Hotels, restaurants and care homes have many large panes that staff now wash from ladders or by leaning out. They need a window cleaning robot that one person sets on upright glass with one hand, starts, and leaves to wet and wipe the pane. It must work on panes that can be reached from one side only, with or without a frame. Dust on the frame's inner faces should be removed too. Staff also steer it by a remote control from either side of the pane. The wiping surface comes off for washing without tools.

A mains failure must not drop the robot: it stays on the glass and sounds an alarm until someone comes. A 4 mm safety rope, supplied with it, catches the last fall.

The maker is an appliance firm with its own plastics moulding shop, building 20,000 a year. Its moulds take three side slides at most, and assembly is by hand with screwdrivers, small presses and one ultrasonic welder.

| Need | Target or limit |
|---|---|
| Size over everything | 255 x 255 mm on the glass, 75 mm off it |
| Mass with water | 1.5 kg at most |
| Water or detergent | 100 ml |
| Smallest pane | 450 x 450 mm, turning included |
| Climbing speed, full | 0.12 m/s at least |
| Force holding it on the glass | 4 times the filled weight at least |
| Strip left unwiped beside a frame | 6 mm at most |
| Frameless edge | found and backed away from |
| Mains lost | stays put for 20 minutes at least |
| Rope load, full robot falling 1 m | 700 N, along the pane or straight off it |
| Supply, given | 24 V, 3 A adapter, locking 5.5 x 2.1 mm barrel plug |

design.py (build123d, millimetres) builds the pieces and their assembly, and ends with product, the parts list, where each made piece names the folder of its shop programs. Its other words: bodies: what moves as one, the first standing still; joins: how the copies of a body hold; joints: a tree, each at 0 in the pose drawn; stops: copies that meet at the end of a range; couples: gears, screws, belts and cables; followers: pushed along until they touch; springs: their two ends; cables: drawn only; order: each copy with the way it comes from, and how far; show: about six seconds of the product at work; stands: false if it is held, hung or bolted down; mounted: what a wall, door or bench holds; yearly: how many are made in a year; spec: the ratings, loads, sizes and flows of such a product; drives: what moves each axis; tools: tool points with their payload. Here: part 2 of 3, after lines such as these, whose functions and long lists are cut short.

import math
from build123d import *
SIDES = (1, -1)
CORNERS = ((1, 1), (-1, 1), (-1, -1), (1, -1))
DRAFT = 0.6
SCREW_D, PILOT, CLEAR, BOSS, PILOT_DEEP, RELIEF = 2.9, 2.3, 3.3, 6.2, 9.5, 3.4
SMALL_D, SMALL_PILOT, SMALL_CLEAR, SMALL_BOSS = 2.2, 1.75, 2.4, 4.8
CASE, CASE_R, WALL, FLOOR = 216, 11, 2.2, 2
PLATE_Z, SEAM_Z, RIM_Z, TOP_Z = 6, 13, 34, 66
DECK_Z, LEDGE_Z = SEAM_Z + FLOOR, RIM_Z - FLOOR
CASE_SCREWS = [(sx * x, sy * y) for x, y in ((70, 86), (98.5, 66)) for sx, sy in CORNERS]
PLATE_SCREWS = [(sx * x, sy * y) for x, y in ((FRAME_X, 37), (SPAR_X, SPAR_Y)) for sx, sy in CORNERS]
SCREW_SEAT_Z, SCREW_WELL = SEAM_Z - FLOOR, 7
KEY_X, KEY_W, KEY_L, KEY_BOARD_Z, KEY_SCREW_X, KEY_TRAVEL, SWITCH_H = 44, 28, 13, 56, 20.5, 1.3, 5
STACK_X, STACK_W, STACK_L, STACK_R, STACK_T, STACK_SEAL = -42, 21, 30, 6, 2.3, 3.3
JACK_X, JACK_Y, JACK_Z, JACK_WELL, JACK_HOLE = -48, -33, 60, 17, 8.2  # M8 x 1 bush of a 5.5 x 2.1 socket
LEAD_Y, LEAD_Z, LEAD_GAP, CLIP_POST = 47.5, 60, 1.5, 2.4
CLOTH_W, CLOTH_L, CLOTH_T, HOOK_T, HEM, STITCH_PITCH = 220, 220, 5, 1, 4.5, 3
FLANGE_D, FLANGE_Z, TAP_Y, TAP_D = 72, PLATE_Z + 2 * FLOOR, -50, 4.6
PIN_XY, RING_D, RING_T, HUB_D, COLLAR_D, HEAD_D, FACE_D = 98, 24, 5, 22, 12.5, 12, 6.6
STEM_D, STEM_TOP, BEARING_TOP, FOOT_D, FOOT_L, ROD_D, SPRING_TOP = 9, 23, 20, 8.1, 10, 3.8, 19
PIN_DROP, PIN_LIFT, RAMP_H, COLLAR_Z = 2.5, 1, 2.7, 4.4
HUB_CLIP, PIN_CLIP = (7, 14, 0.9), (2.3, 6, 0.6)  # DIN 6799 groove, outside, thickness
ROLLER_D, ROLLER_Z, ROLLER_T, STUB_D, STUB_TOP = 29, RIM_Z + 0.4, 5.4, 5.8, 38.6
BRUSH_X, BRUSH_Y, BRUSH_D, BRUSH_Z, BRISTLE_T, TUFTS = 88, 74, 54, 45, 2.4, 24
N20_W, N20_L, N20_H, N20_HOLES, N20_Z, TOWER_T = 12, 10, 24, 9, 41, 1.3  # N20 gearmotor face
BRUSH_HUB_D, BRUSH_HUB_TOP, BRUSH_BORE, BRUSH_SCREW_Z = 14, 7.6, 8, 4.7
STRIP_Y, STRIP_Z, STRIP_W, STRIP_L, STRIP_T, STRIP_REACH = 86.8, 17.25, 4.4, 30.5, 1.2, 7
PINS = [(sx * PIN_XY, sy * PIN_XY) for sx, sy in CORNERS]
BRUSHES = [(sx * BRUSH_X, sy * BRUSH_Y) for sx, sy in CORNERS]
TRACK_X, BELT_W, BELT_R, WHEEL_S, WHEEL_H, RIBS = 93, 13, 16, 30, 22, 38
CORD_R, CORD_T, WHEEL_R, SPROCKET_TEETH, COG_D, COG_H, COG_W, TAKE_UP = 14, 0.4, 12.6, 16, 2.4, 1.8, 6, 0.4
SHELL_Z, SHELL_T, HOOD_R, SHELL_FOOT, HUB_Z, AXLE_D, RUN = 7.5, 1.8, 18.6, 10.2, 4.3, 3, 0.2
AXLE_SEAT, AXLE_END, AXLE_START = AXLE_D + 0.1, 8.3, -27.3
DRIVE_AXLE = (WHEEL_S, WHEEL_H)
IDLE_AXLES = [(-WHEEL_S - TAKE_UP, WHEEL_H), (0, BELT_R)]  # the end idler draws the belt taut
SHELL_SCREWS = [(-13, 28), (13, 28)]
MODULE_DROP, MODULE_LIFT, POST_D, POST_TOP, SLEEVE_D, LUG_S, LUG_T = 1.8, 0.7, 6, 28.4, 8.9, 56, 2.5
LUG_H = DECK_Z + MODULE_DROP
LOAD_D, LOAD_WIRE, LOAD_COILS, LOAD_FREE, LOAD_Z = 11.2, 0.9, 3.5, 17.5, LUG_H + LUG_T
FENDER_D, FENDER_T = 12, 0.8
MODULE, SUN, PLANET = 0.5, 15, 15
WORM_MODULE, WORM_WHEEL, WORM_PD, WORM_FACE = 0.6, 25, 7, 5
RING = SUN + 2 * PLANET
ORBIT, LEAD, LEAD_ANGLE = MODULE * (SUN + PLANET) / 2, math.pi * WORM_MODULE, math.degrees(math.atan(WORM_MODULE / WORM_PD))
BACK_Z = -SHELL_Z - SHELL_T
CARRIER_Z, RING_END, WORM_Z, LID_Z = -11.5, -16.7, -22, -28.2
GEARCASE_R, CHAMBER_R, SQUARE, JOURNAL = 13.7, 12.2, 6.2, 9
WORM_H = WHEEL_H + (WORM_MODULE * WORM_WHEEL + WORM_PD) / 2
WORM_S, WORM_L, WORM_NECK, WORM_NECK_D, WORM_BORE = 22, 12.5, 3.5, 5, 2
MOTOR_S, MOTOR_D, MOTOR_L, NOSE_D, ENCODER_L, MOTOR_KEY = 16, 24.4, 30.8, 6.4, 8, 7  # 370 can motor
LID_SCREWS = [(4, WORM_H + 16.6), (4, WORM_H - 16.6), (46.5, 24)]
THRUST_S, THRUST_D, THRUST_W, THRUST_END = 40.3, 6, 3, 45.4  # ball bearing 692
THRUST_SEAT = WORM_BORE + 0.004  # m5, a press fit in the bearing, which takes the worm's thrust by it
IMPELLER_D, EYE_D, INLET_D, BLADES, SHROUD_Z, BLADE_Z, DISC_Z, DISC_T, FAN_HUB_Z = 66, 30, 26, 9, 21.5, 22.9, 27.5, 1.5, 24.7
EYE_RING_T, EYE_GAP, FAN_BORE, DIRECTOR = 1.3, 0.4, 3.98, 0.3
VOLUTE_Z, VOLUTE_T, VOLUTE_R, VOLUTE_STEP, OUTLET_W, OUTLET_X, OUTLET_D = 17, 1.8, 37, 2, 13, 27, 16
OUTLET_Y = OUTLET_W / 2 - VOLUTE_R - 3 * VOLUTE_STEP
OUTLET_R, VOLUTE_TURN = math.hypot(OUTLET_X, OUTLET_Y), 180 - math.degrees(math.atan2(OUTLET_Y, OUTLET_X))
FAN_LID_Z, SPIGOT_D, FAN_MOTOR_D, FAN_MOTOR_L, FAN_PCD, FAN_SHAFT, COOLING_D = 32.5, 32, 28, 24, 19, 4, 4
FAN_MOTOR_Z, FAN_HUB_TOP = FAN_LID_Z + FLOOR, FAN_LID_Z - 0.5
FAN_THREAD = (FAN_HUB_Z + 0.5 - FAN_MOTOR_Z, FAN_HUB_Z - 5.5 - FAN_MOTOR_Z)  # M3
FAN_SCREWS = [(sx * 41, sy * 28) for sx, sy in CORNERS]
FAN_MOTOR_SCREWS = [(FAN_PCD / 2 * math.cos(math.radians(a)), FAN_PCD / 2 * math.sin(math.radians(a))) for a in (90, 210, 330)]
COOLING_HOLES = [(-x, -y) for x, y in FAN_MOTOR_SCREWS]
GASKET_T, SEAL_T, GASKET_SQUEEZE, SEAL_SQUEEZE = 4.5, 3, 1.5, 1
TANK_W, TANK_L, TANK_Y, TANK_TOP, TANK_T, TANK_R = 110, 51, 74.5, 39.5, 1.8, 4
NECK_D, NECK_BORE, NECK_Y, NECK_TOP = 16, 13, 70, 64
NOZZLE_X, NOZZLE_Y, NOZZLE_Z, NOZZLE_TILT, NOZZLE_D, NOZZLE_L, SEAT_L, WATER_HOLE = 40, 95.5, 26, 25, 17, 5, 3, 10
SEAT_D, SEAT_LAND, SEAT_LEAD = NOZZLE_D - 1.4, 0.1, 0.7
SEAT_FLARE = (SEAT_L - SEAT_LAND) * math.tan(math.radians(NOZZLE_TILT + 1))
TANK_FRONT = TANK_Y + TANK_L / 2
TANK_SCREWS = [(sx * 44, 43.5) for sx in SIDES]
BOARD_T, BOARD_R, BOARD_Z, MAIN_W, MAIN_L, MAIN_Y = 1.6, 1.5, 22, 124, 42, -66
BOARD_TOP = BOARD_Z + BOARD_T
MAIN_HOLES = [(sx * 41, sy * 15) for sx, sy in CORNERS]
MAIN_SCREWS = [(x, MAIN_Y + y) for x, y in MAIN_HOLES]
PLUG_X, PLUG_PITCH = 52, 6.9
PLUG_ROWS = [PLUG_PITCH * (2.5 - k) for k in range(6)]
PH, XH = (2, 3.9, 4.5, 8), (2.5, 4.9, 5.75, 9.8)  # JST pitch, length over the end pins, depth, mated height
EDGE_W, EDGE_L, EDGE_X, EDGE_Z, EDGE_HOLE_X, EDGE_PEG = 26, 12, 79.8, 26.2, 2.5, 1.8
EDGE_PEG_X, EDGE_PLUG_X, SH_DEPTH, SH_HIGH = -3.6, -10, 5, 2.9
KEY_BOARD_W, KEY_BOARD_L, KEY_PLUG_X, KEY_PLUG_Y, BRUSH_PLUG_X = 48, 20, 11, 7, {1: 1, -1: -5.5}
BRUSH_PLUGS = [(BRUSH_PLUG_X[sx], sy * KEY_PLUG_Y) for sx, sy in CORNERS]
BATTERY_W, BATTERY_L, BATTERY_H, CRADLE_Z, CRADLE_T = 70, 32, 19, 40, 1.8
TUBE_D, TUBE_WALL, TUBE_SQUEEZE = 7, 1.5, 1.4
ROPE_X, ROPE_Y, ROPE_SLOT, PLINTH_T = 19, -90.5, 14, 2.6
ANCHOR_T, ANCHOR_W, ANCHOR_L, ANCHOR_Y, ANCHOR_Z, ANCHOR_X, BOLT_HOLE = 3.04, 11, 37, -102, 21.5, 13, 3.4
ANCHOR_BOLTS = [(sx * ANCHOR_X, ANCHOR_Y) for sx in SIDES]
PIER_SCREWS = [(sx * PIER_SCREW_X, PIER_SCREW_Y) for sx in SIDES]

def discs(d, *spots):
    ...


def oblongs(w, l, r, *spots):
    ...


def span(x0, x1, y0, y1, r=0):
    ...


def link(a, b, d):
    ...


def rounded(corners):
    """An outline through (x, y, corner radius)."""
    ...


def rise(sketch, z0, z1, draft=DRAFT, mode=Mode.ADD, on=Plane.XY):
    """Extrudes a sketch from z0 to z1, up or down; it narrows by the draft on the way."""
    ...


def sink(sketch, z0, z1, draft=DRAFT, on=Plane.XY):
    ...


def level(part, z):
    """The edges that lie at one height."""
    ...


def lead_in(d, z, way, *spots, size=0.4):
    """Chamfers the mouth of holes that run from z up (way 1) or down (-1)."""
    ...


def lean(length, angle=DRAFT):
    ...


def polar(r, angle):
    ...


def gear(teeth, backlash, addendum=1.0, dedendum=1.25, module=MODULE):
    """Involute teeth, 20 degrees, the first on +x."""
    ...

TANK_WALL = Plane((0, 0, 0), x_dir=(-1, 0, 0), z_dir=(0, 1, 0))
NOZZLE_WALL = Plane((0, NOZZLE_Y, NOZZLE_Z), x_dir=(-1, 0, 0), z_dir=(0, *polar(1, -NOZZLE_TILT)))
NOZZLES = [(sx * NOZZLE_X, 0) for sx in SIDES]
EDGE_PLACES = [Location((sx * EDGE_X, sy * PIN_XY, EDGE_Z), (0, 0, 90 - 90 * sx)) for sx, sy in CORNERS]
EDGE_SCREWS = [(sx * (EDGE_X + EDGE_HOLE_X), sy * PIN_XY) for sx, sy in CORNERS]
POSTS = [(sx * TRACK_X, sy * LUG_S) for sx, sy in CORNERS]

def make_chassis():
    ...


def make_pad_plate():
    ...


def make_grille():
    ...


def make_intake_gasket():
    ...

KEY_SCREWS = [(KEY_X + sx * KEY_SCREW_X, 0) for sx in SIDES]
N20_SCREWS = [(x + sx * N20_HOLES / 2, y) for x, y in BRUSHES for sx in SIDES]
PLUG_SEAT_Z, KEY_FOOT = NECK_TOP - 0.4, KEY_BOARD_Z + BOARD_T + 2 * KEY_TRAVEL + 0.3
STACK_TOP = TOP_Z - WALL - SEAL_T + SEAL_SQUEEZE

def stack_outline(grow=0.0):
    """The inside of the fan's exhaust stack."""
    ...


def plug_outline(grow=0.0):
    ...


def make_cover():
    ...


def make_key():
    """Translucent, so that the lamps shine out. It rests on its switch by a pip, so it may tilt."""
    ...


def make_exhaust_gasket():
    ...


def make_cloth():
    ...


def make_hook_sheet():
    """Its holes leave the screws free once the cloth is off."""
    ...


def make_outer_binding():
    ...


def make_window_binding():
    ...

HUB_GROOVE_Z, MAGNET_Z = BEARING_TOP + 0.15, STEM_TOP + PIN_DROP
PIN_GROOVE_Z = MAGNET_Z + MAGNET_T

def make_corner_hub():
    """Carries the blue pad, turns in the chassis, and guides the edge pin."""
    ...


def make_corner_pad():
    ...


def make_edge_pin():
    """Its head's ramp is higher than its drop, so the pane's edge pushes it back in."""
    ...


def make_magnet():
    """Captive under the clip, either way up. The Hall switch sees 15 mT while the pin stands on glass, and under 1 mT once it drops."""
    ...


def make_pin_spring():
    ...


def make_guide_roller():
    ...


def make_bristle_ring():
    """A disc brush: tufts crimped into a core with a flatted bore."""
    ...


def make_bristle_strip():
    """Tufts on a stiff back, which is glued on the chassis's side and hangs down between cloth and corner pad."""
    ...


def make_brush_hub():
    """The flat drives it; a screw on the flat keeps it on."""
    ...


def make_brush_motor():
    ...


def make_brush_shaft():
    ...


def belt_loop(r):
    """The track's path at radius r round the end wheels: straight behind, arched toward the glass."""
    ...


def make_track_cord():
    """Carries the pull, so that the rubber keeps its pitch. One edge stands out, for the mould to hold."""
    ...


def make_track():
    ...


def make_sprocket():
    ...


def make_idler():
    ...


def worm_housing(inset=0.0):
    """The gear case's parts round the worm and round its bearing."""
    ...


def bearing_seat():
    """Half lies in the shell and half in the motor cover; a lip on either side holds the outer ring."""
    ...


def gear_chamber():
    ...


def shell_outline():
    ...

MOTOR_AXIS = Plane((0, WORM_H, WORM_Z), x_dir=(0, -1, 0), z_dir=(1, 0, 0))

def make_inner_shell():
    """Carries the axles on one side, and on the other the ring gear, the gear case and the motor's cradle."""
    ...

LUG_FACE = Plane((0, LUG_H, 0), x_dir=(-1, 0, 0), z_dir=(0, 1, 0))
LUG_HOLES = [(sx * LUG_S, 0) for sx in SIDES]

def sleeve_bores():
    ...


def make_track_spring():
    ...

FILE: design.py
def make_outer_shell():
    with BuildPart() as shell:
        tip = LUG_S + FENDER_D / 2
        lugs = [span(sx * (WHEEL_S + HOOD_R - 1.4), sx * tip, LUG_H, LOAD_Z - 0.1, 0.6) for sx in SIDES]
        hood = (belt_loop(HOOD_R) - belt_loop(HOOD_R - SHELL_T)) & span(-60, 60, SEAM_Z, 60)
        gussets = [rounded([(sx * s, h, 0) for s, h in ((WHEEL_S, LUG_H), (tip, LUG_H), (tip, LOAD_Z + 2), (WHEEL_S, WHEEL_H + HOOD_R - 3))][::sx]) for sx in SIDES]
        rise(shell_outline() + gussets, SHELL_Z, -BACK_Z, 0)
        sink(rounded([(-BACK_Z - 1.2, WHEEL_H + HOOD_R + 0.2, 0), (-BACK_Z + 0.2, WHEEL_H + HOOD_R - 1.9, 0), (-BACK_Z + 0.2, WHEEL_H + HOOD_R + 0.2, 0)]), -60, 60, 0, Plane.ZY)
        rise(hood + lugs, SHELL_Z, -SHELL_Z)
        # A rail guides the track's outer edge.
        rise((belt_loop(CORD_R + 0.7) - belt_loop(CORD_R - 0.7)) & span(-60, 60, SHELL_FOOT + 1, 60), SHELL_Z, BELT_W / 2 + 0.5, 0)
        rise(discs(BOSS, DRIVE_AXLE, *IDLE_AXLES), SHELL_Z, HUB_Z + 0.2, 1)
        sink(discs(AXLE_SEAT, DRIVE_AXLE, *IDLE_AXLES), HUB_Z + 0.2, AXLE_END, 0)
        lead_in(AXLE_SEAT, HUB_Z + 0.2, 1, DRIVE_AXLE, *IDLE_AXLES, size=0.3)
        sink(discs(CLEAR, *SHELL_SCREWS), SHELL_Z, -BACK_Z, 0)
        # Spring seats, and sleeves that slide on the chassis's posts; one is slotted.
        rise(discs(LOAD_D + 0.2, *LUG_HOLES), 1, LUG_T, 0, on=LUG_FACE)
        rise(discs(SLEEVE_D, *LUG_HOLES), LUG_T, POST_TOP - MODULE_LIFT - LUG_H, on=LUG_FACE)
        sink(sleeve_bores(), 0, POST_TOP - LUG_H, on=LUG_FACE)
    return shell.part


LID_FLANGE, SADDLE_S = 2, -4.5


def make_motor_cover():
    """Shuts the gear case, which is packed with PTFE grease, and holds the motor in its cradle."""
    start, outer = SADDLE_S, MOTOR_D / 2 + SHELL_T
    with BuildPart() as saddle:
        rise(discs(2 * outer), start - 1, MOTOR_S + 3, 0, on=MOTOR_AXIS)
        rise(span(start, MOTOR_S + SHELL_T, WORM_H - 20, WORM_H + 20), WORM_Z, WORM_Z - 15, mode=Mode.INTERSECT)
    with BuildPart() as bed:
        rise(discs(MOTOR_D), start - 2, MOTOR_S + 1, 0, on=MOTOR_AXIS)
        rise(span(start - 1, MOTOR_S + 0.14, WORM_H - 20, WORM_H + 20), WORM_Z + 1, WORM_Z - 13, mode=Mode.INTERSECT)
    with BuildPart() as cover:
        ears = link(LID_SCREWS[0], LID_SCREWS[1], BOSS + 0.6) + link(DRIVE_AXLE, LID_SCREWS[2], BOSS + 0.6)
        rise(ears, WORM_Z, WORM_Z - LID_FLANGE, 0)
        for outline in (discs(2 * GEARCASE_R - 0.2, DRIVE_AXLE), *worm_housing(0.1)):
            rise(outline, WORM_Z, LID_Z)
        add(saddle.part)
        add(bed.part, mode=Mode.SUBTRACT)
        sink(gear_chamber(), WORM_Z, LID_Z + SHELL_T)
        sink(discs(NOSE_D + 0.1), MOTOR_S - 1, MOTOR_S + SHELL_T + 1, 0, MOTOR_AXIS)
        bearing_seat()
        rise(discs(BOSS, DRIVE_AXLE), LID_Z + SHELL_T, WORM_Z - WORM_FACE / 2 - 0.2, 1)
        sink(discs(AXLE_SEAT, DRIVE_AXLE), WORM_Z - WORM_FACE / 2 - 0.2, AXLE_START, 0)
        sink(discs(CLEAR, *LID_SCREWS), WORM_Z, WORM_Z - LID_FLANGE, 0)
    return cover.part


PLANET_ANGLES = (0, 120, 240)
PLANET_W, SPACER_T, CARRIER_D = 4.8, 0.8, 20.4


def make_carrier():
    with BuildPart() as carrier:
        rise(discs(CARRIER_D), CARRIER_Z, BACK_Z - 0.2, 1)
        rise(discs(JOURNAL), BACK_Z - 0.2, -SHELL_Z + 0.2, 0)
        rise(oblongs(SQUARE, SQUARE, 0.6), -SHELL_Z + 0.2, HUB_Z - 0.1)
        chamfer(level(carrier, HUB_Z - 0.1), 0.3)
        rise(discs(AXLE_D, *[polar(ORBIT, a) for a in PLANET_ANGLES]), CARRIER_Z, RING_END + 0.15, 0)
        chamfer(level(carrier, RING_END + 0.15), 0.3)
        sink(discs(AXLE_D + RUN + 2 * lean(HUB_Z - CARRIER_Z)), CARRIER_Z, HUB_Z)
    return carrier.part


def make_planet():
    with BuildPart() as planet:
        rise(gear(PLANET, 0.06), 0, PLANET_W, 0)
        sink(discs(AXLE_D + RUN), 0, PLANET_W, 0)
    return planet.part


def make_gear_spacer():
    with BuildPart() as spacer:
        rise(discs(2 * CHAMBER_R - 0.4) - discs(MODULE * (SUN + 2) + 0.5), 0, SPACER_T, 0)
    return spacer.part


def make_worm_wheel():
    """Worm wheel and sun in one. The wheel's teeth are helical, right hand, at the worm's lead angle."""
    teeth, half = gear(WORM_WHEEL, 0.08, module=WORM_MODULE), WORM_FACE / 2
    twist = math.degrees(lean(half, LEAD_ANGLE) / (WORM_MODULE * WORM_WHEEL / 2))
    with BuildPart() as wheel:
        loft([Pos(0, 0, WORM_Z + end * half) * Rot(0, 0, 90 + end * twist) * teeth for end in (-1, 1)], ruled=True)
        rise(discs(10.6), WORM_Z + half, RING_END - SPACER_T - 0.15, 0)
        rise(gear(SUN, 0.06), RING_END - SPACER_T - 0.15, CARRIER_Z - 0.15, 0)
        sink(discs(10.4) - discs(6), WORM_Z - half, WORM_Z + 0.4, 2)
        sink(discs(AXLE_D + RUN), WORM_Z - half, CARRIER_Z, 0)
    return wheel.part


WORM_D, WORM_ROOT = WORM_PD + 2 * WORM_MODULE, WORM_PD - 2.5 * WORM_MODULE
WORM_GAP = LEAD / 2 + 0.02 - 2 * lean(1.25 * WORM_MODULE, 20)


def make_worm():
    """One start, right hand."""
    with BuildPart() as turn:
        with BuildLine() as helix:
            Helix(LEAD, LEAD, WORM_PD / 2)
        with BuildSketch(Plane.XZ):
            mouth = WORM_GAP / 2 + lean((WORM_D - WORM_ROOT) / 2 + 0.1, 20)
            Polygon((WORM_ROOT / 2, -WORM_GAP / 2), (WORM_D / 2 + 0.1, -mouth), (WORM_D / 2 + 0.1, mouth), (WORM_ROOT / 2, WORM_GAP / 2), align=None)
        sweep(path=helix.line, is_frenet=True)
    with BuildPart() as worm:
        rise(discs(WORM_D), WORM_NECK, WORM_L, 0)
        for k in range(-4, 4):
            add(Pos(0, 0, WHEEL_S - WORM_S + k * LEAD) * turn.part, mode=Mode.SUBTRACT)
        rise(discs(WORM_NECK_D), 0, WORM_NECK, 0)
        sink(discs(WORM_BORE), 0, WORM_L, 0)
    return worm.part


def make_track_motor():
    """370 can motor with a Hall encoder in its tail cap; the cap's lug keys it in the cradle."""
    with BuildPart() as motor:
        rise(discs(MOTOR_D), 0, -MOTOR_L, 0)
        fillet(level(motor, 0), 0.8)
        rise(discs(MOTOR_D - 4.4) + span(-MOTOR_KEY / 2, MOTOR_KEY / 2, 0, -MOTOR_D / 2), -MOTOR_L, -MOTOR_L - ENCODER_L, 0)
        rise(discs(NOSE_D), 0, 1.6, 0)
        sink(discs(2.05), 1.6, -MOTOR_L + 2, 0)
        sink(discs(16.4), -3, -MOTOR_L + 5, 0)
    return motor.part


def make_track_rotor():
    with BuildPart() as rotor:
        rise(discs(WORM_BORE), -MOTOR_L + 2.1, THRUST_S + THRUST_W - MOTOR_S, 0)
        rise(discs(WORM_BORE + 0.04), WORM_S - MOTOR_S, WORM_S - MOTOR_S + WORM_L - 0.5, 0)  # knurl
        rise(discs(THRUST_SEAT), THRUST_S - MOTOR_S, THRUST_S + THRUST_W - MOTOR_S, 0)
        rise(discs(15.6), -3.1, -MOTOR_L + 5.1, 0)
    return rotor.part


def make_bearing_ring(inside, outside):
    with BuildPart() as ring:
        rise(discs(outside) - discs(inside), 0, THRUST_W, 0)
    return ring.part


# Fan

def volute_room(grow=0.0):
    """A spiral of two half circles, and on its tangent the outlet, which ends under the stack."""
    small, large = VOLUTE_R + grow, VOLUTE_R + 2 * VOLUTE_STEP + grow
    right = discs(2 * small, (0, VOLUTE_STEP)) & span(0, 60, -60, 60)
    left = discs(2 * large, (0, -VOLUTE_STEP)) & span(0, -60, -60, 60)
    outlet = oblongs(OUTLET_X, OUTLET_W + 2 * grow, 0, (OUTLET_X / 2, OUTLET_Y)) + discs(OUTLET_D + 2 * grow, (OUTLET_X, OUTLET_Y))
    return Rot(0, 0, VOLUTE_TURN) * (right + left + outlet)


def make_volute():
    floor, groove = VOLUTE_Z + VOLUTE_T, EYE_D + 2 * (EYE_RING_T + EYE_GAP)
    with BuildPart() as volute:
        rise(volute_room(VOLUTE_T + 0.1), VOLUTE_Z, FAN_LID_Z)
        rise(discs(2.4, (-VOLUTE_R - 0.4, -5.7)), VOLUTE_Z, FAN_LID_Z)  # fills the cleft behind the tongue
        sink(volute_room(), FAN_LID_Z, floor)
        rise(discs(SPIGOT_D), VOLUTE_Z, SEAM_Z, 1)
        # The shroud's eye ring runs between two lips, as a labyrinth.
        rise(discs(EYE_D - 2 * EYE_GAP), floor, SHROUD_Z + 0.3, 0)
        rise(discs(groove + 2.4) - discs(groove), floor, SHROUD_Z - 0.6, 0)
        sink(discs(INLET_D), SEAM_Z, SHROUD_Z + 1, 0)
        sink(discs(INLET_D + 3.2), SEAM_Z, floor, math.degrees(math.atan(1.6 / (floor - SEAM_Z))))
    return volute.part


def fan_gasket_outline():
    return discs(SPIGOT_D + 16) - discs(SPIGOT_D + 1)


def make_fan_gasket():
    with BuildPart() as gasket:
        rise(fan_gasket_outline(), 0, SEAL_T, 0)
    return gasket.part


def make_fan_lid():
    """Its stack takes the wet exhaust out through the cover. The impeller's back draws cooling air through the motor."""
    top, outlet = FAN_MOTOR_Z, (-OUTLET_R, 0)
    with BuildPart() as lid:
        rise(volute_room(VOLUTE_T) + stack_outline(STACK_T + 0.2) + [link((0, 0), spot, 9) for spot in FAN_SCREWS], FAN_LID_Z, top, 0)
        rise(volute_room(-0.07) - volute_room(-1.3) - discs(OUTLET_D + 10, outlet), FAN_LID_Z, FAN_LID_Z - 1.5, 0)
        rise(discs(FAN_MOTOR_D + 3.4) - discs(FAN_MOTOR_D + 0.4), top, top + 3, 0)
        for x, y in FAN_SCREWS:
            rise(link((0.32 * x, 0.32 * y), (0.88 * x, 0.88 * y), 1.3), top, top + 3, 0)
        rise(stack_outline(STACK_T), top, STACK_TOP)
        sink(stack_outline(0.3), STACK_TOP, top)
        sink(discs(OUTLET_D, outlet) & stack_outline(), FAN_LID_Z, top, 0)
        sink(discs(8.05) + discs(2.8, *FAN_MOTOR_SCREWS) + discs(COOLING_D, *COOLING_HOLES) + discs(CLEAR, *FAN_SCREWS), FAN_LID_Z, top, 0)
    return lid.part


def blade_pattern(thickness):
    """Blades that trail clockwise, at 20 degrees at the eye and 40 at the rim."""
    with BuildSketch() as blades:
        with BuildLine(mode=Mode.PRIVATE) as camber:
            ThreePointArc(polar(EYE_D / 2 + 2, 0), polar(24, -35), polar(IMPELLER_D / 2 - 1.5, -55))
        with PolarLocations(0, BLADES):
            SlotArc(camber.line.edge(), thickness)
    return blades.sketch


def make_impeller():
    """Reamed and pressed on its shaft, then balanced there to G6.3 by notching the rim on its back."""
    tips = BLADE_Z - 0.3
    with BuildPart() as impeller:
        rise(discs(IMPELLER_D), DISC_Z, DISC_Z + DISC_T, 0)
        rise(discs(IMPELLER_D) - discs(IMPELLER_D - 3.2), DISC_Z + DISC_T, DISC_Z + DISC_T + 1, 0)
        rise(blade_pattern(1.5), DISC_Z, tips, 1.2)
        rise(blade_pattern(0.6), tips, tips - DIRECTOR, 35)  # energy directors, which melt into the shroud
        rise(discs(8.6), DISC_Z, FAN_HUB_Z, 12)
        rise(discs(7.8), DISC_Z + DISC_T, FAN_HUB_TOP, 1)
        sink(discs(FAN_BORE), FAN_HUB_Z, FAN_HUB_TOP, 0)
        lead_in(FAN_BORE, FAN_HUB_TOP, -1, size=0.2)
    return impeller.part


def make_shroud():
    with BuildPart() as shroud:
        rise(discs(IMPELLER_D) - discs(EYE_D), SHROUD_Z, BLADE_Z, 0)
        rise(discs(EYE_D + 2 * EYE_RING_T) - discs(EYE_D), SHROUD_Z, VOLUTE_Z + VOLUTE_T + 0.6, 0)
        sink(blade_pattern(1.35), BLADE_Z, BLADE_Z - 0.3, 0)
    return shroud.part


def make_fan_motor():
    with BuildPart() as motor:
        rise(discs(FAN_MOTOR_D), 0, FAN_MOTOR_L, 0)
        chamfer(level(motor, FAN_MOTOR_L), 1)
        rise(discs(8), 0, -1.5, 0)
        sink(discs(FAN_SHAFT + 0.05), -1.5, FAN_MOTOR_L - 2, 0)
        sink(discs(13), 5, FAN_MOTOR_L - 6, 0)
        sink(discs(2.5, *FAN_MOTOR_SCREWS), 0, 4.5, 0)
        sink(discs(COOLING_D, *COOLING_HOLES), 0, FAN_MOTOR_L, 0)
    return motor.part


def make_fan_rotor():
    with BuildPart() as rotor:
        shoulder = FAN_HUB_TOP - FAN_MOTOR_Z
        rise(discs(FAN_SHAFT), shoulder, FAN_MOTOR_L - 2.1, 0)
        rise(discs(7), shoulder, shoulder + 0.9, 0)
        rise(discs(FAN_SHAFT), shoulder, FAN_THREAD[0], 0)
        rise(discs(3), *FAN_THREAD, 0)
        rise(discs(12.2), 5.1, FAN_MOTOR_L - 6.1, 0)
    return rotor.part


# Tank

def tank_outline(grow=0.0):
    return oblongs(TANK_W + 2 * grow, TANK_L + 2 * grow, TANK_R + grow, (0, TANK_Y))


def tank_body(inset):
    """The tank's outside, or with inset its inside. Its front wall leans, so that the atomisers aim at the glass."""
    slant = NOZZLE_Y - inset / math.cos(math.radians(NOZZLE_TILT))
    knee = NOZZLE_Z + (TANK_FRONT - inset - slant) / lean(1, NOZZLE_TILT)
    with BuildPart() as body:
        for z in (TANK_TOP, knee, DECK_Z + inset):
            step = inset + lean(TANK_TOP - z)
            front = min(TANK_FRONT - step, slant + lean(z - NOZZLE_Z, NOZZLE_TILT))
            with BuildSketch(Plane.XY.offset(z)):
                add(span(step - TANK_W / 2, TANK_W / 2 - step, TANK_Y - TANK_L / 2 + step, front, TANK_R - inset))
        loft(ruled=True)
        fillet(level(body, DECK_Z + inset), 2.4 - 0.9 * inset)
    return body.part


def atomiser_seats():
    """Each seals by squeezing its ring all round, and is flared on top, so that it draws straight out; the chassis keeps the ring in."""
    with BuildPart() as seats:
        rise(discs(SEAT_D, *NOZZLES), SEAT_L, 0, on=NOZZLE_WALL)
        rise(discs(SEAT_D + 2 * SEAT_LEAD, *NOZZLES), SEAT_L, SEAT_L - 1.5 * SEAT_LEAD, 45, on=NOZZLE_WALL)
        for x, y in NOZZLES:
            with BuildSketch(NOZZLE_WALL.offset(SEAT_LAND)):
                add(discs(SEAT_D - 0.1, (x, y)))
            with BuildSketch(NOZZLE_WALL.offset(SEAT_L)):
                add(discs(SEAT_D - 0.1, (x, y + SEAT_FLARE)))
            loft()
        rise(discs(WATER_HOLE, *[(x, NOZZLE_Z) for x, y in NOZZLES]), NOZZLE_Y + 5, NOZZLE_Y - 5, 0, on=TANK_WALL)
    return seats.part


def make_tank():
    with BuildPart() as tank:
        add(tank_body(0))
        for x, y in TANK_SCREWS:
            rise(link((x, y), (x, y + 6), 8), TANK_TOP - FLOOR, TANK_TOP, 0)
        for x, y in NOZZLES:
            rise(link((x, y), (x, y + SEAT_FLARE), NOZZLE_D + 3), -1, SEAT_L, 1, on=NOZZLE_WALL)
        add(tank_body(TANK_T), mode=Mode.SUBTRACT)
        add(atomiser_seats(), mode=Mode.SUBTRACT)
        sink(discs(CLEAR, *TANK_SCREWS), TANK_TOP - FLOOR, TANK_TOP, 0)
    return tank.part


def make_tank_lid():
    top = TANK_TOP + TANK_T
    with BuildPart() as lid:
        rise(tank_outline(), TANK_TOP, top, 0)
        # Energy director, which melts into the tank's rim
        rise(tank_outline(0.3 - TANK_T / 2), TANK_TOP, TANK_TOP - DIRECTOR, 35)
        sink(tank_outline(-0.3 - TANK_T / 2 + lean(DIRECTOR, 35)), TANK_TOP - DIRECTOR, TANK_TOP, 35)
        rise(tank_outline(-TANK_T - 0.05) - tank_outline(-TANK_T - 1.25), TANK_TOP, TANK_TOP - 1.5, 0)
        rise(discs(NECK_D + 0.5, (0, NECK_Y)), top, NECK_TOP)
        # Ribs under the cover hold the tank down.
        rise(Pos(0, NECK_Y) * (oblongs(21, 1.6, 0) + oblongs(1.6, 21, 0)), top, PLUG_SEAT_Z - FLOOR - 0.3)
        sink(discs(NECK_BORE + 0.5, (0, NECK_Y)), TANK_TOP, NECK_TOP)
    return lid.part


def make_tank_plug():
    """A pinhole lets air in as the water goes; it is too fine for the water to run out."""
    with BuildPart() as plug:
        rise(plug_outline(), NECK_TOP, TOP_Z, 0)
        rise(discs(NECK_BORE + 1), NECK_TOP, NECK_TOP - 7, 0)
        chamfer(level(plug, NECK_TOP - 7), 0.8)
        sink(discs(NECK_BORE - 4), NECK_TOP - 7, NECK_TOP, 1)
        sink(discs(2.4), NECK_TOP, TOP_Z - 0.6, 30)
        sink(discs(0.5), NECK_TOP, TOP_Z, 0)
    return plug.part


def make_atomiser():
    with BuildPart() as atomiser:
        rise(discs(NOZZLE_D), 0, NOZZLE_L, 0)
        sink(discs(9), 0, 2, 10)
        sink(discs(10), NOZZLE_L, 2.8, 20)
    return atomiser.part


# Electrics and anchor

def bare_board(w, l, holes):
    with BuildPart() as board:
        rise(oblongs(w, l, BOARD_R), 0, BOARD_T, 0)
        for d, spot in holes:
            sink(discs(d, spot), 0, BOARD_T, 0)
    return board.part


MAIN_DRILLS = [(3.2, spot) for spot in MAIN_HOLES]
EDGE_DRILLS = [(SMALL_CLEAR, (EDGE_HOLE_X, 0)), (EDGE_PEG + 0.2, (EDGE_PEG_X, 0))]
KEY_DRILLS = [(SMALL_CLEAR, (sx * KEY_SCREW_X, 0)) for sx in SIDES]


def make_main_board():
    return bare_board(MAIN_W, MAIN_L, MAIN_DRILLS)


def make_corner_board():
    return bare_board(EDGE_W, EDGE_L, EDGE_DRILLS)


def make_key_board():
    return bare_board(KEY_BOARD_W, KEY_BOARD_L, KEY_DRILLS)


def make_upright_plug(kind, ways):
    """A JST header with its keyed plug in it."""
    pitch, ends, deep, high = kind
    long = pitch * (ways - 1) + ends
    with BuildPart() as plug:
        rise(oblongs(long, deep, 0), 0, high - 2, 0)
        rise(oblongs(long - 1, deep - 1.2, 0), high - 2, high, 0)
        rise(oblongs(long - 3, 0.6, 0, (0, deep / 2 - 0.3)), high - 2, high - 1, 0)
    return plug.part


def make_flat_plug(ways):
    """A side-entry JST SH header with its keyed plug; the wires leave toward -x."""
    with BuildPart() as plug:
        rise(oblongs(SH_DEPTH - 0.7, ways + 2, 0), 0, SH_HIGH, 0)
        rise(oblongs(2, ways + 1, 0, (-SH_DEPTH / 2 - 0.5, 0)), 0.3, SH_HIGH - 0.2, 0)
    return plug.part


def make_key_switch():
    with BuildPart() as switch:
        rise(oblongs(6, 6, 0.3), 0, SWITCH_H - KEY_TRAVEL, 0)
        sink(discs(4.8), 2 - KEY_TRAVEL, 3, 0)
        sink(discs(3.6), 3, SWITCH_H, 0)
    return switch.part


def make_switch_stem():
    with BuildPart() as stem:
        rise(discs(4.7), 2, 3, 0)
        rise(discs(3.5), 3, SWITCH_H, 0)
    return stem.part


def make_sensor_tube():
    with BuildPart() as tube:
        rise(discs(TUBE_D) - discs(TUBE_D - 2 * TUBE_WALL), 0, BOARD_Z - DECK_Z + TUBE_SQUEEZE, 0)
    return tube.part


def make_battery():
    with BuildPart() as battery:
        rise(oblongs(BATTERY_W, BATTERY_L, 0), 0, BATTERY_H, 0)
        fillet(battery.edges(), 2)
    return battery.part


def battery_pad_outline():
    return oblongs(BATTERY_W - 14, BATTERY_L - 10, 2)


def make_battery_pad():
    with BuildPart() as pad:
        rise(battery_pad_outline(), 0, GASKET_T, 0)
    return pad.part


LEG_D, LEG_FOOT = 9.8, 1.8


def make_battery_cradle():
    """Bridges the main board on four hollow legs, which share the board's screws."""
    floor = CRADLE_Z + CRADLE_T
    with BuildPart() as cradle:
        rise(oblongs(BATTERY_W + 4, BATTERY_L + 4, 2.5) + [link((30 * math.copysign(1, x), y * 0.8), (x, y), LEG_D) & span(-60, 60, -20, 20) for x, y in MAIN_HOLES], CRADLE_Z, floor, 0)
        rise(oblongs(BATTERY_W + 3.6, BATTERY_L + 3.6, 2.3), floor, floor + 7)
        sink(oblongs(BATTERY_W + 0.6, BATTERY_L + 0.6, 0.8), floor + 7, floor)
        rise(discs(LEG_D - 0.4, *MAIN_HOLES), CRADLE_Z, BOARD_TOP)
        sink(discs(LEG_D - 3.2, *MAIN_HOLES), floor, BOARD_TOP + LEG_FOOT)
        sink(discs(CLEAR, *MAIN_HOLES), BOARD_TOP, BOARD_TOP + LEG_FOOT, 0)
    return cradle.part


def make_rope_anchor():
    """The rope is tied round this bar, nearly in line with the centre of mass."""
    with BuildPart() as anchor:
        rise(oblongs(ANCHOR_L, ANCHOR_W, 3), 0, ANCHOR_T, 0)
        sink(discs(BOLT_HOLE, *[(x, 0) for x, y in ANCHOR_BOLTS]), 0, ANCHOR_T, 0)
    return anchor.part


# Standard parts

def make_screw(d, length, head, high, point):
    """Pan head with a cross recess; point is the length of its tapered tip."""
    with BuildPart() as screw:
        rise(discs(head), 0, high, 0)
        fillet(level(screw, high), 0.45 * high)
        sink(oblongs(0.55 * head, 0.12 * head, 0) + oblongs(0.12 * head, 0.55 * head, 0), high, 0.45 * high, 0)
        rise(discs(d), 0, point - length, 0)
        rise(discs(d), point - length, -length, 26)
    return screw.part


def make_tapping_screw(d, length):
    return make_screw(d, length, 1.9 * d, 0.83 * d, 0.8 * d)


def make_nut(d, flats, high, collar=0.0):
    with BuildPart() as nut:
        with BuildSketch():
            RegularPolygon(flats / 2, 6, major_radius=False)
        extrude(amount=high)
        if collar:
            rise(discs(flats - 0.3), high, high + collar, 14)
        sink(discs(d), 0, high + collar, 0)
    return nut.part


def make_washer(outside=7, thick=0.5):
    with BuildPart() as washer:
        rise(discs(outside) - discs(3.2), 0, thick, 0)
    return washer.part


def make_clip(groove, outside, thick):
    """DIN 6799, open toward +x."""
    with BuildPart() as clip:
        mouth = rounded([(0, -0.42 * groove, 0), (outside / 2, -0.5 * groove, 0), (outside / 2, 0.5 * groove, 0), (0, 0.42 * groove, 0)])
        rise(discs(outside) - discs(groove) - mouth, 0, thick, 0)
    return clip.part


def make_dowel(d, length):
    with BuildPart() as dowel:
        rise(discs(d), 0, length, 0)
        chamfer(level(dowel, 0) + level(dowel, length), 0.3)
    return dowel.part


def make_power_socket():
    """For a 5.5 x 2.1 barrel plug, whose collar screws on the M8 x 0.75 nose."""
    with BuildPart() as socket:
        rise(discs(10), 0, 1.6, 0)
        rise(discs(8), 1.6, 5.8, 0)
        rise(discs(8), 0, -8, 0)
        rise(discs(6.5), -8, -13, 0)
        sink(discs(5.6) - discs(2), 5.8, -3.2, 0)
    return socket.part


# Places. The robot hangs on an upright pane, the plane y = 0.

ROBOT = Location((0, 0, PIN_XY + ROLLER_D / 2), (-90, 0, 0))
FLIP = Rot(180, 0, 0)
MODULES = [ROBOT * Rot(0, 0, 90 - 90 * side) * Plane((TRACK_X, 0, 0), x_dir=(0, 1, 0), z_dir=(1, 0, 0)).location for side in SIDES]
MAIN = ROBOT * Pos(0, MAIN_Y, BOARD_Z)
KEY_BOARD = ROBOT * Pos(KEY_X, 0, KEY_BOARD_Z)
JACK = ROBOT * Pos(JACK_X, JACK_Y, JACK_Z)
BRUSH_PLACES = [ROBOT * Pos(x, y) * Rot(0, 0, 90 - 90 * sx) for (x, y), (sx, sy) in zip(BRUSHES, CORNERS)]
STRIP_PLACES = [ROBOT * Pos(sx * (CASE / 2 - lean(RIM_Z - STRIP_Z)), sy * STRIP_Y, STRIP_Z) * Rot(0, sx * (90 + DRAFT), 0) for sx, sy in CORNERS]
CLIP_TURNS = (45, 135, 225, 315)
BATTERY_Z = CRADLE_Z + CRADLE_T


def at(spots, z):
    return [ROBOT * Pos(x, y, z) for x, y in spots]


def plug_place(side, row):
    return MAIN * Pos(side * PLUG_X, PLUG_ROWS[row], BOARD_T)


def under_key_board(x, y):
    """A side-entry plug that faces the nearer long edge."""
    return KEY_BOARD * Pos(x, y) * Rot(0, 0, -math.copysign(90, y)) * FLIP


if __name__ == "__main__":
    short_screw, screw, long_screw = (make_tapping_screw(SCREW_D, length) for length in (6.5, 9.5, 13))
    small_screw = make_tapping_screw(SMALL_D, 6.5)
    tiny_screw, fan_motor_screw, bolt = make_screw(1.6, 3, 3.2, 1.3, 0.2), make_screw(2.5, 5, 5, 2.1, 0.3), make_screw(3, 12, 5.6, 2.4, 0.35)
    inner_shell, outer_shell, motor_cover, track = make_inner_shell(), make_outer_shell(), make_motor_cover(), make_track()
    cord, track_spring, fender_washer = make_track_cord(), make_track_spring(), make_washer(FENDER_D, FENDER_T)
    inner_ring, outer_ring = make_bearing_ring(WORM_BORE, 3.1), make_bearing_ring(3.16, THRUST_D)
    sprocket, idler, carrier, planet, spacer = make_sprocket(), make_idler(), make_carrier(), make_planet(), make_gear_spacer()
    worm_wheel, worm, track_motor, track_rotor = make_worm_wheel(), make_worm(), make_track_motor(), make_track_rotor()
    drive_axle, idler_axle, magnet = make_dowel(AXLE_D, 35), make_dowel(AXLE_D, 16), make_magnet()
    hub, corner_pad, pin, spring = make_corner_hub(), make_corner_pad(), make_edge_pin(), make_pin_spring()
    hub_clip, pin_clip, washer, lock_nut = make_clip(*HUB_CLIP), make_clip(*PIN_CLIP), make_washer(), make_nut(3, 5.5, 2.4, 1.6)
    roller, bristles, brush_hub, bristle_strip = make_guide_roller(), make_bristle_ring(), make_brush_hub(), make_bristle_strip()
    brush_motor, brush_shaft, atomiser, corner_board = make_brush_motor(), make_brush_shaft(), make_atomiser(), make_corner_board()
    two_way, three_way, five_way = (make_upright_plug(PH, ways) for ways in (2, 3, 5))
    flat_two, flat_three = make_flat_plug(2), make_flat_plug(3)
    assembly = Compound(children=[
        ROBOT * make_chassis(),  # Chassis-1
        ROBOT * make_pad_plate(),  # Pad plate-1
        ROBOT * make_cover(),  # Cover-1
        ROBOT * make_grille(),  # Grille-1

        ROBOT * Pos(0, 0, FLANGE_Z - GASKET_SQUEEZE / 2) * make_intake_gasket(),  # Intake gasket-1
        ROBOT * Pos(0, 0, CLOTH_T) * make_hook_sheet(),  # Hook sheet-1
        ROBOT * make_cloth(),  # Cloth-1
        ROBOT * make_outer_binding(),  # Outer binding-1
        ROBOT * make_window_binding(),  # Window binding-1
        *[place * FLIP * long_screw for place in at(CASE_SCREWS, SCREW_SEAT_Z)],  # Case screw
        *[place * FLIP * screw for place in at(PLATE_SCREWS, SCREW_SEAT_Z)],  # Plate screw
        *[place * FLIP * screw for place in at(PIER_SCREWS, LEDGE_Z - FLOOR)],  # Pier screw
        *[m * inner_shell for m in MODULES],  # Inner shell
        *[m * outer_shell for m in MODULES],  # Outer shell
        *[m * motor_cover for m in MODULES],  # Motor cover
        *[m * track for m in MODULES],  # Track
        *[m * cord for m in MODULES],  # Track cord
        *[m * Pos(*DRIVE_AXLE) * sprocket for m in MODULES],  # Sprocket
        *[m * Pos(*spot) * idler for m in MODULES for spot in IDLE_AXLES],  # Idler
        *[m * Pos(*DRIVE_AXLE) * carrier for m in MODULES],  # Carrier
        *[m * Pos(*DRIVE_AXLE) * Rot(0, 0, a) * Pos(ORBIT, 0, RING_END + 0.2) * planet for m in MODULES for a in PLANET_ANGLES],  # Planet
        *[m * Pos(*DRIVE_AXLE, RING_END - SPACER_T) * spacer for m in MODULES],  # Gear spacer
        *[m * Pos(*DRIVE_AXLE) * worm_wheel for m in MODULES],  # Worm wheel
        *[m * MOTOR_AXIS.offset(WORM_S).location * worm for m in MODULES],  # Worm
        *[m * MOTOR_AXIS.offset(MOTOR_S).location * track_motor for m in MODULES],  # Track motor
        *[m * MOTOR_AXIS.offset(MOTOR_S).location * track_rotor for m in MODULES],  # Track rotor
        *[m * MOTOR_AXIS.offset(THRUST_S).location * inner_ring for m in MODULES],  # Worm bearing inner
        *[m * MOTOR_AXIS.offset(THRUST_S).location * outer_ring for m in MODULES],  # Worm bearing outer
        *[m * Pos(*DRIVE_AXLE, -27) * drive_axle for m in MODULES],  # Drive axle
        *[m * Pos(*spot, -8) * idler_axle for m in MODULES for spot in IDLE_AXLES],  # Idler axle
        *[m * Pos(*spot, WORM_Z - LID_FLANGE) * FLIP * screw for m in MODULES for spot in LID_SCREWS],  # Motor cover screw
        *[m * Pos(*spot, -BACK_Z) * screw for m in MODULES for spot in SHELL_SCREWS],  # Shell screw
        *[place * track_spring for place in at(POSTS, LOAD_Z)],  # Track spring
        *[place * fender_washer for place in at(POSTS, POST_TOP)],  # Module washer
        *[place * screw for place in at(POSTS, POST_TOP + FENDER_T)],  # Module screw
        ROBOT * Pos(0, 0, DECK_Z - SEAL_SQUEEZE / 2) * make_fan_gasket(),  # Fan gasket-1
        ROBOT * make_volute(),  # Volute-1
        ROBOT * make_fan_lid(),  # Fan lid-1
        ROBOT * Pos(0, 0, STACK_TOP - SEAL_SQUEEZE) * make_exhaust_gasket(),  # Exhaust gasket-1
        ROBOT * make_impeller(),  # Impeller-1
        ROBOT * make_shroud(),  # Shroud-1
        ROBOT * Pos(0, 0, FAN_MOTOR_Z) * make_fan_motor(),  # Fan motor-1
        ROBOT * Pos(0, 0, FAN_MOTOR_Z) * make_fan_rotor(),  # Fan rotor-1
        ROBOT * Pos(0, 0, FAN_HUB_Z - 0.5) * washer,  # Impeller washer-1
        ROBOT * Pos(0, 0, FAN_HUB_Z - 0.5) * FLIP * lock_nut,  # Impeller nut-1
        *[place * FLIP * fan_motor_screw for place in at(FAN_MOTOR_SCREWS, FAN_LID_Z)],  # Fan motor screw
        *[place * screw for place in at(FAN_SCREWS, FAN_MOTOR_Z)],  # Fan screw
        *[place * hub for place in at(PINS, 0)],  # Corner hub
        *[place * corner_pad for place in at(PINS, 0)],  # Corner pad
        *[place * Rot(0, 0, a) * hub_clip for place, a in zip(at(PINS, HUB_GROOVE_Z + 0.02), CLIP_TURNS)],  # Hub clip
        *[place * pin for place in at(PINS, 0)],  # Edge pin
        *[place * spring for place in at(PINS, FOOT_L)],  # Pin spring
        *[place * Rot(0, 0, a) * pin_clip for place, a in zip(at(PINS, PIN_GROOVE_Z), CLIP_TURNS)],  # Pin clip
        *[place * magnet for place in at(PINS, MAGNET_Z)],  # Magnet
        *[place * roller for place in at(PINS, 0)],  # Guide roller
        *[place * washer for place in at(PINS, STUB_TOP)],  # Roller washer
        *[place * short_screw for place in at(PINS, STUB_TOP + 0.5)],  # Roller screw
        *[place * brush_motor for place in at(BRUSHES, N20_Z)],  # Brush motor
        *[place * Pos(0, 0, N20_Z) * brush_shaft for place in BRUSH_PLACES],  # Brush shaft
        *[place * tiny_screw for place in at(N20_SCREWS, N20_Z + TOWER_T)],  # Brush motor screw
        *[place * Pos(0, 0, BRUSH_Z) * brush_hub for place in BRUSH_PLACES],  # Brush hub
        *[place * Pos(0, 0, BRUSH_Z) * bristles for place in BRUSH_PLACES],  # Bristle ring
        *[place * Pos(7.5, 0, BRUSH_Z + BRUSH_SCREW_Z) * Rot(0, 90, 0) * small_screw for place in BRUSH_PLACES],  # Brush screw
        *[place * bristle_strip for place in STRIP_PLACES],  # Bristle strip
        ROBOT * make_tank(),  # Tank-1
        ROBOT * make_tank_lid(),  # Tank lid-1
        ROBOT * Pos(0, NECK_Y) * make_tank_plug(),  # Tank plug-1
        *[ROBOT * NOZZLE_WALL.location * Pos(*spot) * atomiser for spot in NOZZLES],  # Atomiser
        *[place * screw for place in at(TANK_SCREWS, TANK_TOP)],  # Tank screw
        MAIN * make_main_board(),  # Main board-1
        *[plug_place(side, 0) * two_way for side in SIDES],  # Atomiser plug
        *[plug_place(side, row) * three_way for side in SIDES for row in (1, 5)],  # Edge plug
        *[plug_place(side, 2) * five_way for side in SIDES],  # Harness plug
        plug_place(1, 3) * make_upright_plug(PH, 8),  # Key lead plug-1
        plug_place(1, 4) * make_upright_plug(XH, 4),  # Fan plug-1
        plug_place(-1, 3) * make_upright_plug(XH, 5),  # Battery plug-1
        plug_place(-1, 4) * make_upright_plug(XH, 2),  # Supply plug-1
        ROBOT * Pos(0, TAP_Y, DECK_Z - TUBE_SQUEEZE / 2) * make_sensor_tube(),  # Sensor tube-1
        ROBOT * Pos(0, MAIN_Y) * make_battery_cradle(),  # Battery cradle-1
        *[place * screw for place in at(MAIN_SCREWS, BOARD_TOP + LEG_FOOT)],  # Cradle screw
        ROBOT * Pos(0, MAIN_Y, BATTERY_Z) * make_battery(),  # Battery-1
        ROBOT * Pos(0, MAIN_Y, BATTERY_Z + BATTERY_H - GASKET_SQUEEZE / 2) * make_battery_pad(),  # Battery pad-1
        *[ROBOT * place * corner_board for place in EDGE_PLACES],  # Corner board
        *[ROBOT * place * Pos(EDGE_PLUG_X, 0, BOARD_T) * flat_three for place in EDGE_PLACES],  # Corner plug
        *[place * small_screw for place in at(EDGE_SCREWS, EDGE_Z + BOARD_T)],  # Corner board screw
        KEY_BOARD * make_key_board(),  # Key board-1
        under_key_board(KEY_PLUG_X, KEY_PLUG_Y) * make_flat_plug(8),  # Key board plug-1
        *[under_key_board(*spot) * flat_two for spot in BRUSH_PLUGS],  # Brush plug
        KEY_BOARD * Pos(0, 0, BOARD_T) * make_key_switch(),  # Key switch-1
        KEY_BOARD * Pos(0, 0, BOARD_T) * make_switch_stem(),  # Switch stem-1
        ROBOT * Pos(KEY_X, 0) * make_key(),  # Key-1
        *[place * FLIP * small_screw for place in at(KEY_SCREWS, KEY_BOARD_Z)],  # Key board screw
        JACK * make_power_socket(),  # Power socket-1
        JACK * Pos(0, 0, -WALL - 4) * make_nut(8, 13, 4),  # Socket nut-1
        ROBOT * Pos(0, ANCHOR_Y, ANCHOR_Z) * make_rope_anchor(),  # Rope anchor-1
        *[place * washer for place in at(ANCHOR_BOLTS, ANCHOR_Z - PLINTH_T - 0.5)],  # Anchor washer
        *[place * FLIP * bolt for place in at(ANCHOR_BOLTS, ANCHOR_Z - PLINTH_T - 0.5)],  # Anchor bolt
        *[place * lock_nut for place in at(ANCHOR_BOLTS, ANCHOR_Z + ANCHOR_T)],  # Anchor nut
    ])


# The product's description

BACK, GLASS = [0, 1, 0], [0, -1, 0]
HANDS = ("right", "left")
FOUR = (1, 2, 3, 4)
WIRE_COLOURS = ("red", "black", "white", "yellow", "blue", "green", "orange", "grey")
SH_MOUTH, UNDER_KEY = SH_DEPTH / 2 + 1.5, KEY_BOARD_Z - SH_HIGH / 2
CORNER_NAMES = ("lower right", "lower left", "upper left", "upper right")


def world(x, y, z, frame=ROBOT):
    return [round(v, 3) for v in (frame * Pos(x, y, z)).position]


def way(x, y, z, frame=ROBOT):
    return [round(v, 4) for v in (frame * Pos(x, y, z)).position - frame.position]


def copies(name, count, first=1):
    return [f"{name}-{k}" for k in range(first, first + count)]


def made(folder, material, finish, **more):
    return {"folder": folder, "material": material, "finish": finish, **more}


def unit(name, finish, material, grams, **more):
    return {"bought": name, "finish": finish, "material": material, "grams": grams, **more}


def stainless(name):
    return {"bought": name, "finish": "stainless steel", "material": "stainless steel 304"}


def tapped(d, pitch, spots, deep):
    return [{"male": False, "d": d, "pitch": pitch, "from": [x, y, 0], "to": [x, y, deep]} for x, y in spots]


def put(names, direction, travel=40, **more):
    return {"put": [names] if isinstance(names, str) else names, "from": direction, "travel": travel, **more}


def lead(ways, d, *corners, end="frame"):
    """A bundle of wires along straight runs, with bends of four diameters at the least. Its last run moves with the body at its end."""
    ring = (d / 2 + 0.02) / math.sin(math.pi / ways)
    points = [Vector(c) for c in corners]
    runs = [(b - a).normalized() for a, b in zip(points, points[1:])]
    across = runs[0].cross(Vector(0, 1, 0)).normalized()
    stations = [(points[0], runs[0], across)]
    for corner, before, after in zip(points[1:], runs, runs[1:]):
        angle = before.get_angle(after)
        setback = max(lean(4 * d + ring, angle / 2), 1.5)
        stations.append((corner - before * setback, before, across))
        across = across.rotate(Axis((0, 0, 0), before.cross(after)), angle)
        stations.append((corner + after * setback, after, across))
    stations.append((points[-1], runs[-1], across))
    carriers = ["frame"] * (len(stations) - 2) + [end] * 2
    return [{"d": d, "finish": f"{colour} plastic",
             "through": [[body, world(*(p + out.rotate(Axis((0, 0, 0), run), 360 * k / ways) * ring)), way(*run)] for body, (p, run, out) in zip(carriers, stations)]}
            for k, colour in enumerate(WIRE_COLOURS[:ways])]


def from_plug(side, row, high, kind=PH):
    """The first run of a cable, straight up out of its plug on the main board."""
    return [(side * PLUG_X, MAIN_Y + PLUG_ROWS[row], z) for z in (BOARD_TOP + kind[3], high)]


def side_cables(s):
    """To one side's atomiser and corner boards."""
    mouth, over = EDGE_X + EDGE_PLUG_X - SH_MOUTH, EDGE_Z + BOARD_T + SH_HIGH / 2
    x, y, z = NOZZLE_WALL.from_local_coords((-s * (NOZZLE_X + NOZZLE_D / 2), 0, SEAT_L + 0.5))
    return [
        *lead(2, 0.7, *from_plug(s, 0, 37), (s * 56.2, -28, 37), (s * 56.2, 30, 37), (s * 56.8, 60, 34), (s * 56.8, y, z), (x, y, z)),
        *lead(3, 0.7, *from_plug(s, 1, 41), (s * 57, -28, 41), (s * 57, 24, 41), (s * 59.3, 46, over + 3), (s * 59.3, PIN_XY, over), (s * mouth, PIN_XY, over)),
        *lead(3, 0.7, *from_plug(s, 5, 38.5), (s * 50, -PIN_XY, 38.5), (s * 50, -PIN_XY, over), (s * mouth, -PIN_XY, over)),
    ]


def brush_lead(sx, sy):
    """Lies in the cover, between its posts, from a brush motor to the key board."""
    x, tail = KEY_X + BRUSH_PLUG_X[sx], N20_Z - N20_H + 7
    climb = [(sx * (BRUSH_X - N20_W / 2), sy * BRUSH_Y, tail), (sx * 76, sy * BRUSH_Y, tail), (sx * 64, sy * 54, 29.5)]
    across = [(-50, sy * LEAD_Y, LEAD_Z), (x, sy * LEAD_Y, LEAD_Z)] if sx < 0 else [(52, sy * LEAD_Y, LEAD_Z), (x, sy * 40, LEAD_Z)]
    return lead(2, 0.7, *climb, *across, (x, sy * 28, LEAD_Z), (x, sy * 17, UNDER_KEY), (x, sy * (KEY_PLUG_Y + SH_MOUTH), UNDER_KEY))


def module_steps(k):
    out, inward, along = (way(*v, MODULES[k - 1]) for v in ((0, 0, 1), (0, 0, -1), (1, 0, 0)))
    # The cord does not stretch over an idler's rim, so each idler enters the loose track at its widest and slides onto the cogs.
    idlers = [{"put": [f"Idler-{n}"], "path": [way(-s, (WHEEL_H + BELT_R) / 2 - h, 0, MODULES[k - 1]), way(0, 0, 2 * BELT_W, MODULES[k - 1])]}
              for n, (s, h) in enumerate(IDLE_AXLES, 2 * k - 1)]
    return [
        {"group": f"motor {k}", "steps": [
            {"put": [f"Track motor-{k}", f"Track rotor-{k}"]}, put(f"Worm-{k}", along), put([f"Worm bearing inner-{k}", f"Worm bearing outer-{k}"], along)]},
        {"group": f"track {k}", "steps": [{"put": [f"Track cord-{k}"]}, {"put": [f"Track-{k}"], "in_place": "poured"}, *idlers]},
        {"group": f"module {k}", "steps": [
            {"put": [f"Inner shell-{k}"]}, put(f"Carrier-{k}", inward), put(copies("Planet", 3, 3 * k - 2), inward), put(f"Gear spacer-{k}", inward),
            put(f"Worm wheel-{k}", inward), put(f"@motor {k}", inward), put(f"Motor cover-{k}", inward), put(copies("Motor cover screw", 3, 3 * k - 2), inward),
            put([f"Drive axle-{k}", *copies("Idler axle", 2, 2 * k - 1)], out), put(f"Sprocket-{k}", out),
            put(f"@track {k}", out), put(f"Outer shell-{k}", out), put(copies("Shell screw", 2, 2 * k - 1), out)]},
    ]


def inward_of(k):
    return way(*polar(-1, CLIP_TURNS[k - 1]), 0)


def corner_steps(k):
    return {"group": f"corner {k}", "steps": [
        {"put": [f"Corner hub-{k}"]}, put(f"Pin spring-{k}", GLASS), put(f"Edge pin-{k}", GLASS), put(f"Magnet-{k}", BACK),
        put(f"Pin clip-{k}", inward_of(k), 10), put(f"Corner pad-{k}", GLASS)]}


def hinge(name, moves, place, on="frame"):
    return {"name": name, "type": "hinge", "on": on, "moves": moves, "at": world(0, 0, 0, place), "axis": way(0, 0, 1, place)}


bodies, joints, couples = {"frame": ["Chassis-1"], "fan": ["Fan rotor-1", "Impeller-1", "Shroud-1", "Impeller washer-1", "Impeller nut-1"]}, [hinge("fan", "fan", ROBOT * Pos(0, 0, DISC_Z))], []
for k, (hand, module) in enumerate(zip(HANDS, MODULES), 1):
    axle, drive, sprung = module * Pos(*DRIVE_AXLE), f"{hand} track", f"{hand} module"
    carried = ("Inner shell", "Outer shell", "Motor cover", "Gear spacer", "Track", "Track cord", "Track motor", "Worm bearing outer", "Drive axle")
    bodies[sprung] = [*(f"{name}-{k}" for name in carried),
                      *copies("Idler axle", 2, 2 * k - 1), *copies("Motor cover screw", 3, 3 * k - 2), *copies("Shell screw", 2, 2 * k - 1)]
    bodies |= {f"{hand} sprocket": [f"Sprocket-{k}", f"Carrier-{k}"], f"{hand} sun": [f"Worm wheel-{k}"], f"{hand} rotor": [f"Track rotor-{k}", f"Worm-{k}", f"Worm bearing inner-{k}"]}
    # The pane holds the module in; off the pane its springs drop it onto the deck.
    joints += [{"name": sprung, "type": "slide", "on": "frame", "moves": sprung, "at": world(0, LOAD_Z, 0, module), "axis": BACK,
                "range": [-MODULE_DROP, MODULE_LIFT], "holds_by": "load"},
               hinge(drive, f"{hand} sprocket", axle, sprung), hinge(f"{hand} sun", f"{hand} sun", axle * Pos(0, 0, WORM_Z), sprung),
               hinge(f"{hand} rotor", f"{hand} rotor", module * MOTOR_AXIS.offset(MOTOR_S).location, sprung)]
    couples += [{"follows": f"{hand} sun", "drive": drive, "ratio": 1 + RING / SUN, "between": [f"Worm wheel-{k}", f"Planet-{3 * k}"], "planet": True},
                {"follows": f"{hand} rotor", "drive": f"{hand} sun", "ratio": WORM_WHEEL, "between": [f"Worm-{k}", f"Worm wheel-{k}"]}]
    for n, angle in enumerate(PLANET_ANGLES, 1):
        name, copy = f"{hand} planet {n}", f"Planet-{3 * k - 3 + n}"
        bodies[name] = [copy]
        joints.append(hinge(name, name, axle * Pos(*polar(ORBIT, angle), CARRIER_Z - PLANET_W / 2), f"{hand} sprocket"))
        couples.append({"follows": name, "drive": drive, "ratio": -RING / PLANET, "between": [copy, f"Inner shell-{k}"], "planet": True})
    for n, (name, spot) in enumerate(zip((f"{hand} idler", f"{hand} road wheel"), IDLE_AXLES), 2 * k - 1):
        bodies[name] = [f"Idler-{n}"]
        joints.append(hinge(name, name, module * Pos(*spot), sprung))
        couples.append({"follows": name, "drive": drive, "between": [f"Idler-{n}", f"Sprocket-{k}"], "belt": f"Track-{k}"})
for k, corner, pin_spot, brush_spot in zip(FOUR, CORNER_NAMES, PINS, BRUSHES):
    bodies |= {f"{corner} pad": [f"Corner hub-{k}", f"Corner pad-{k}", f"Hub clip-{k}", f"Pin spring-{k}"], f"{corner} pin": [f"Edge pin-{k}", f"Pin clip-{k}", f"Magnet-{k}"],
               f"{corner} roller": [f"Guide roller-{k}"], f"{corner} brush": [f"Brush shaft-{k}", f"Brush hub-{k}", f"Bristle ring-{k}", f"Brush screw-{k}"]}
    joints += [hinge(f"{corner} pad", f"{corner} pad", ROBOT * Pos(*pin_spot, DECK_Z)), hinge(f"{corner} roller", f"{corner} roller", ROBOT * Pos(*pin_spot, ROLLER_Z + 2)),
               hinge(f"{corner} brush", f"{corner} brush", ROBOT * Pos(*brush_spot, N20_Z)),
               # The pane holds the pin in; past the pane's edge the spring drops its magnet onto the hub. It is free to turn as well
               {"name": f"{corner} pin", "type": "slide", "on": f"{corner} pad", "moves": f"{corner} pin", "at": world(*pin_spot, FOOT_L), "axis": BACK,
                "range": [-PIN_DROP, PIN_LIFT], "holds_by": "load"}]
for name, copy, z in (("key", "Key-1", TOP_Z - WALL), ("switch", "Switch stem-1", KEY_BOARD_Z + SWITCH_H)):
    bodies[name] = [copy]
    joints.append({"name": name, "type": "slide", "on": "frame", "moves": name, "at": world(KEY_X, 0, z), "axis": GLASS, "range": [0, KEY_TRAVEL]})

TRACK_MOTOR = "DC motor 370, 14.8 V 10 W, 6.7 mN m at 10000 rpm, with Hall encoder and long knurled shaft, its end ground to 2 m5"
WORM_BEARING = "ball bearing 692ZZ, 2 x 6 x 3, radial play MC5"
FAN_MOTOR = "vented brushless motor 28 x 24, 12 to 17 V 32 W, 25000 rpm, with two ball bearings and a driver that draws 2.8 A at most"
KEY_SWITCH = "long-travel tactile switch 6 x 6 x 5, 1.3 mm, 3.5 N, 12 V 50 mA"
BRUSH_MOTOR = "N20 gear motor 12 V 1 W, 200 rpm"
BLACK, NYLON = "#1c1d20 plastic", "#26272a plastic"
MOTOR_END = MOTOR_L + ENCODER_L - MOTOR_S
UPPER = CORNER_NAMES[2:]
MAIN_PLUGS = [*copies("Atomiser plug", 2), *copies("Edge plug", 4), *copies("Harness plug", 2), "Fan plug-1", "Key lead plug-1", "Battery plug-1", "Supply plug-1"]


def tracks(*turns):
    return {f"{hand} track": turn for hand, turn in zip(HANDS, turns)}


def brushes(turn):
    return {f"{corner} brush": turn * sx * sy for corner, (sx, sy) in zip(CORNER_NAMES, CORNERS)}


product = {
    "name": "Window cleaning robot",
    "yearly": 20000,
    "pieces": {
        "Chassis": made("chassis", "ABS", BLACK),
        "Pad plate": made("pad_plate", "ABS", BLACK),
        "Cover": made("cover", "ABS", BLACK),
        "Grille": made("grille", "ABS", BLACK),
        "Intake gasket": made("intake_gasket", "foam", "dark grey foam"),
        "Hook sheet": made("hook_sheet", "fabric", "dark grey fabric"),
        "Cloth": made("cloth", "fabric", "#c9cbce fabric"),
        "Outer binding": unit("microfibre edge binding 6 mm, by the metre", "#b7b8b9 fabric", "fabric", 5),
        "Window binding": unit("microfibre edge binding 6 mm, cut to length", "#b7b8b9 fabric", "fabric", 2),
        "Inner shell": made("inner_shell", "PA6-GF30", NYLON),
        "Outer shell": made("outer_shell", "PA6-GF30", NYLON),
        "Motor cover": made("motor_cover", "PA6-GF30", NYLON),
        "Track": made("track", "rubber EPDM", "#7d8087 rubber"),
        "Track cord": unit("endless woven aramid belt 12 x 0.4, 209.5 long", "#7d8087 fabric", "fabric", 1),
        "Sprocket": made("sprocket", "acetal (POM)", BLACK),
        "Idler": made("idler", "acetal (POM)", BLACK),
        "Carrier": made("carrier", "PA6-GF30", NYLON),
        "Planet": made("planet", "acetal (POM)", "white plastic"),
        "Gear spacer": made("gear_spacer", "acetal (POM)", "white plastic"),
        "Worm wheel": made("worm_wheel", "acetal (POM)", "white plastic"),
        "Worm": made("worm", "brass C360", "brass"),
        "Track motor": unit(TRACK_MOTOR, "zinc steel", "steel", 40),
        "Track rotor": unit(TRACK_MOTOR, "steel", "steel", 17),
        "Worm bearing inner": unit(WORM_BEARING, "steel", "steel", 0.1),
        "Worm bearing outer": unit(WORM_BEARING, "steel", "steel", 0.3),
        "Track spring": made("track_spring", "stainless steel 304", "stainless steel"),
        "Module washer": unit("fender washer 3.2 x 12 x 0.8", "stainless steel", "stainless steel 304", 0.7),
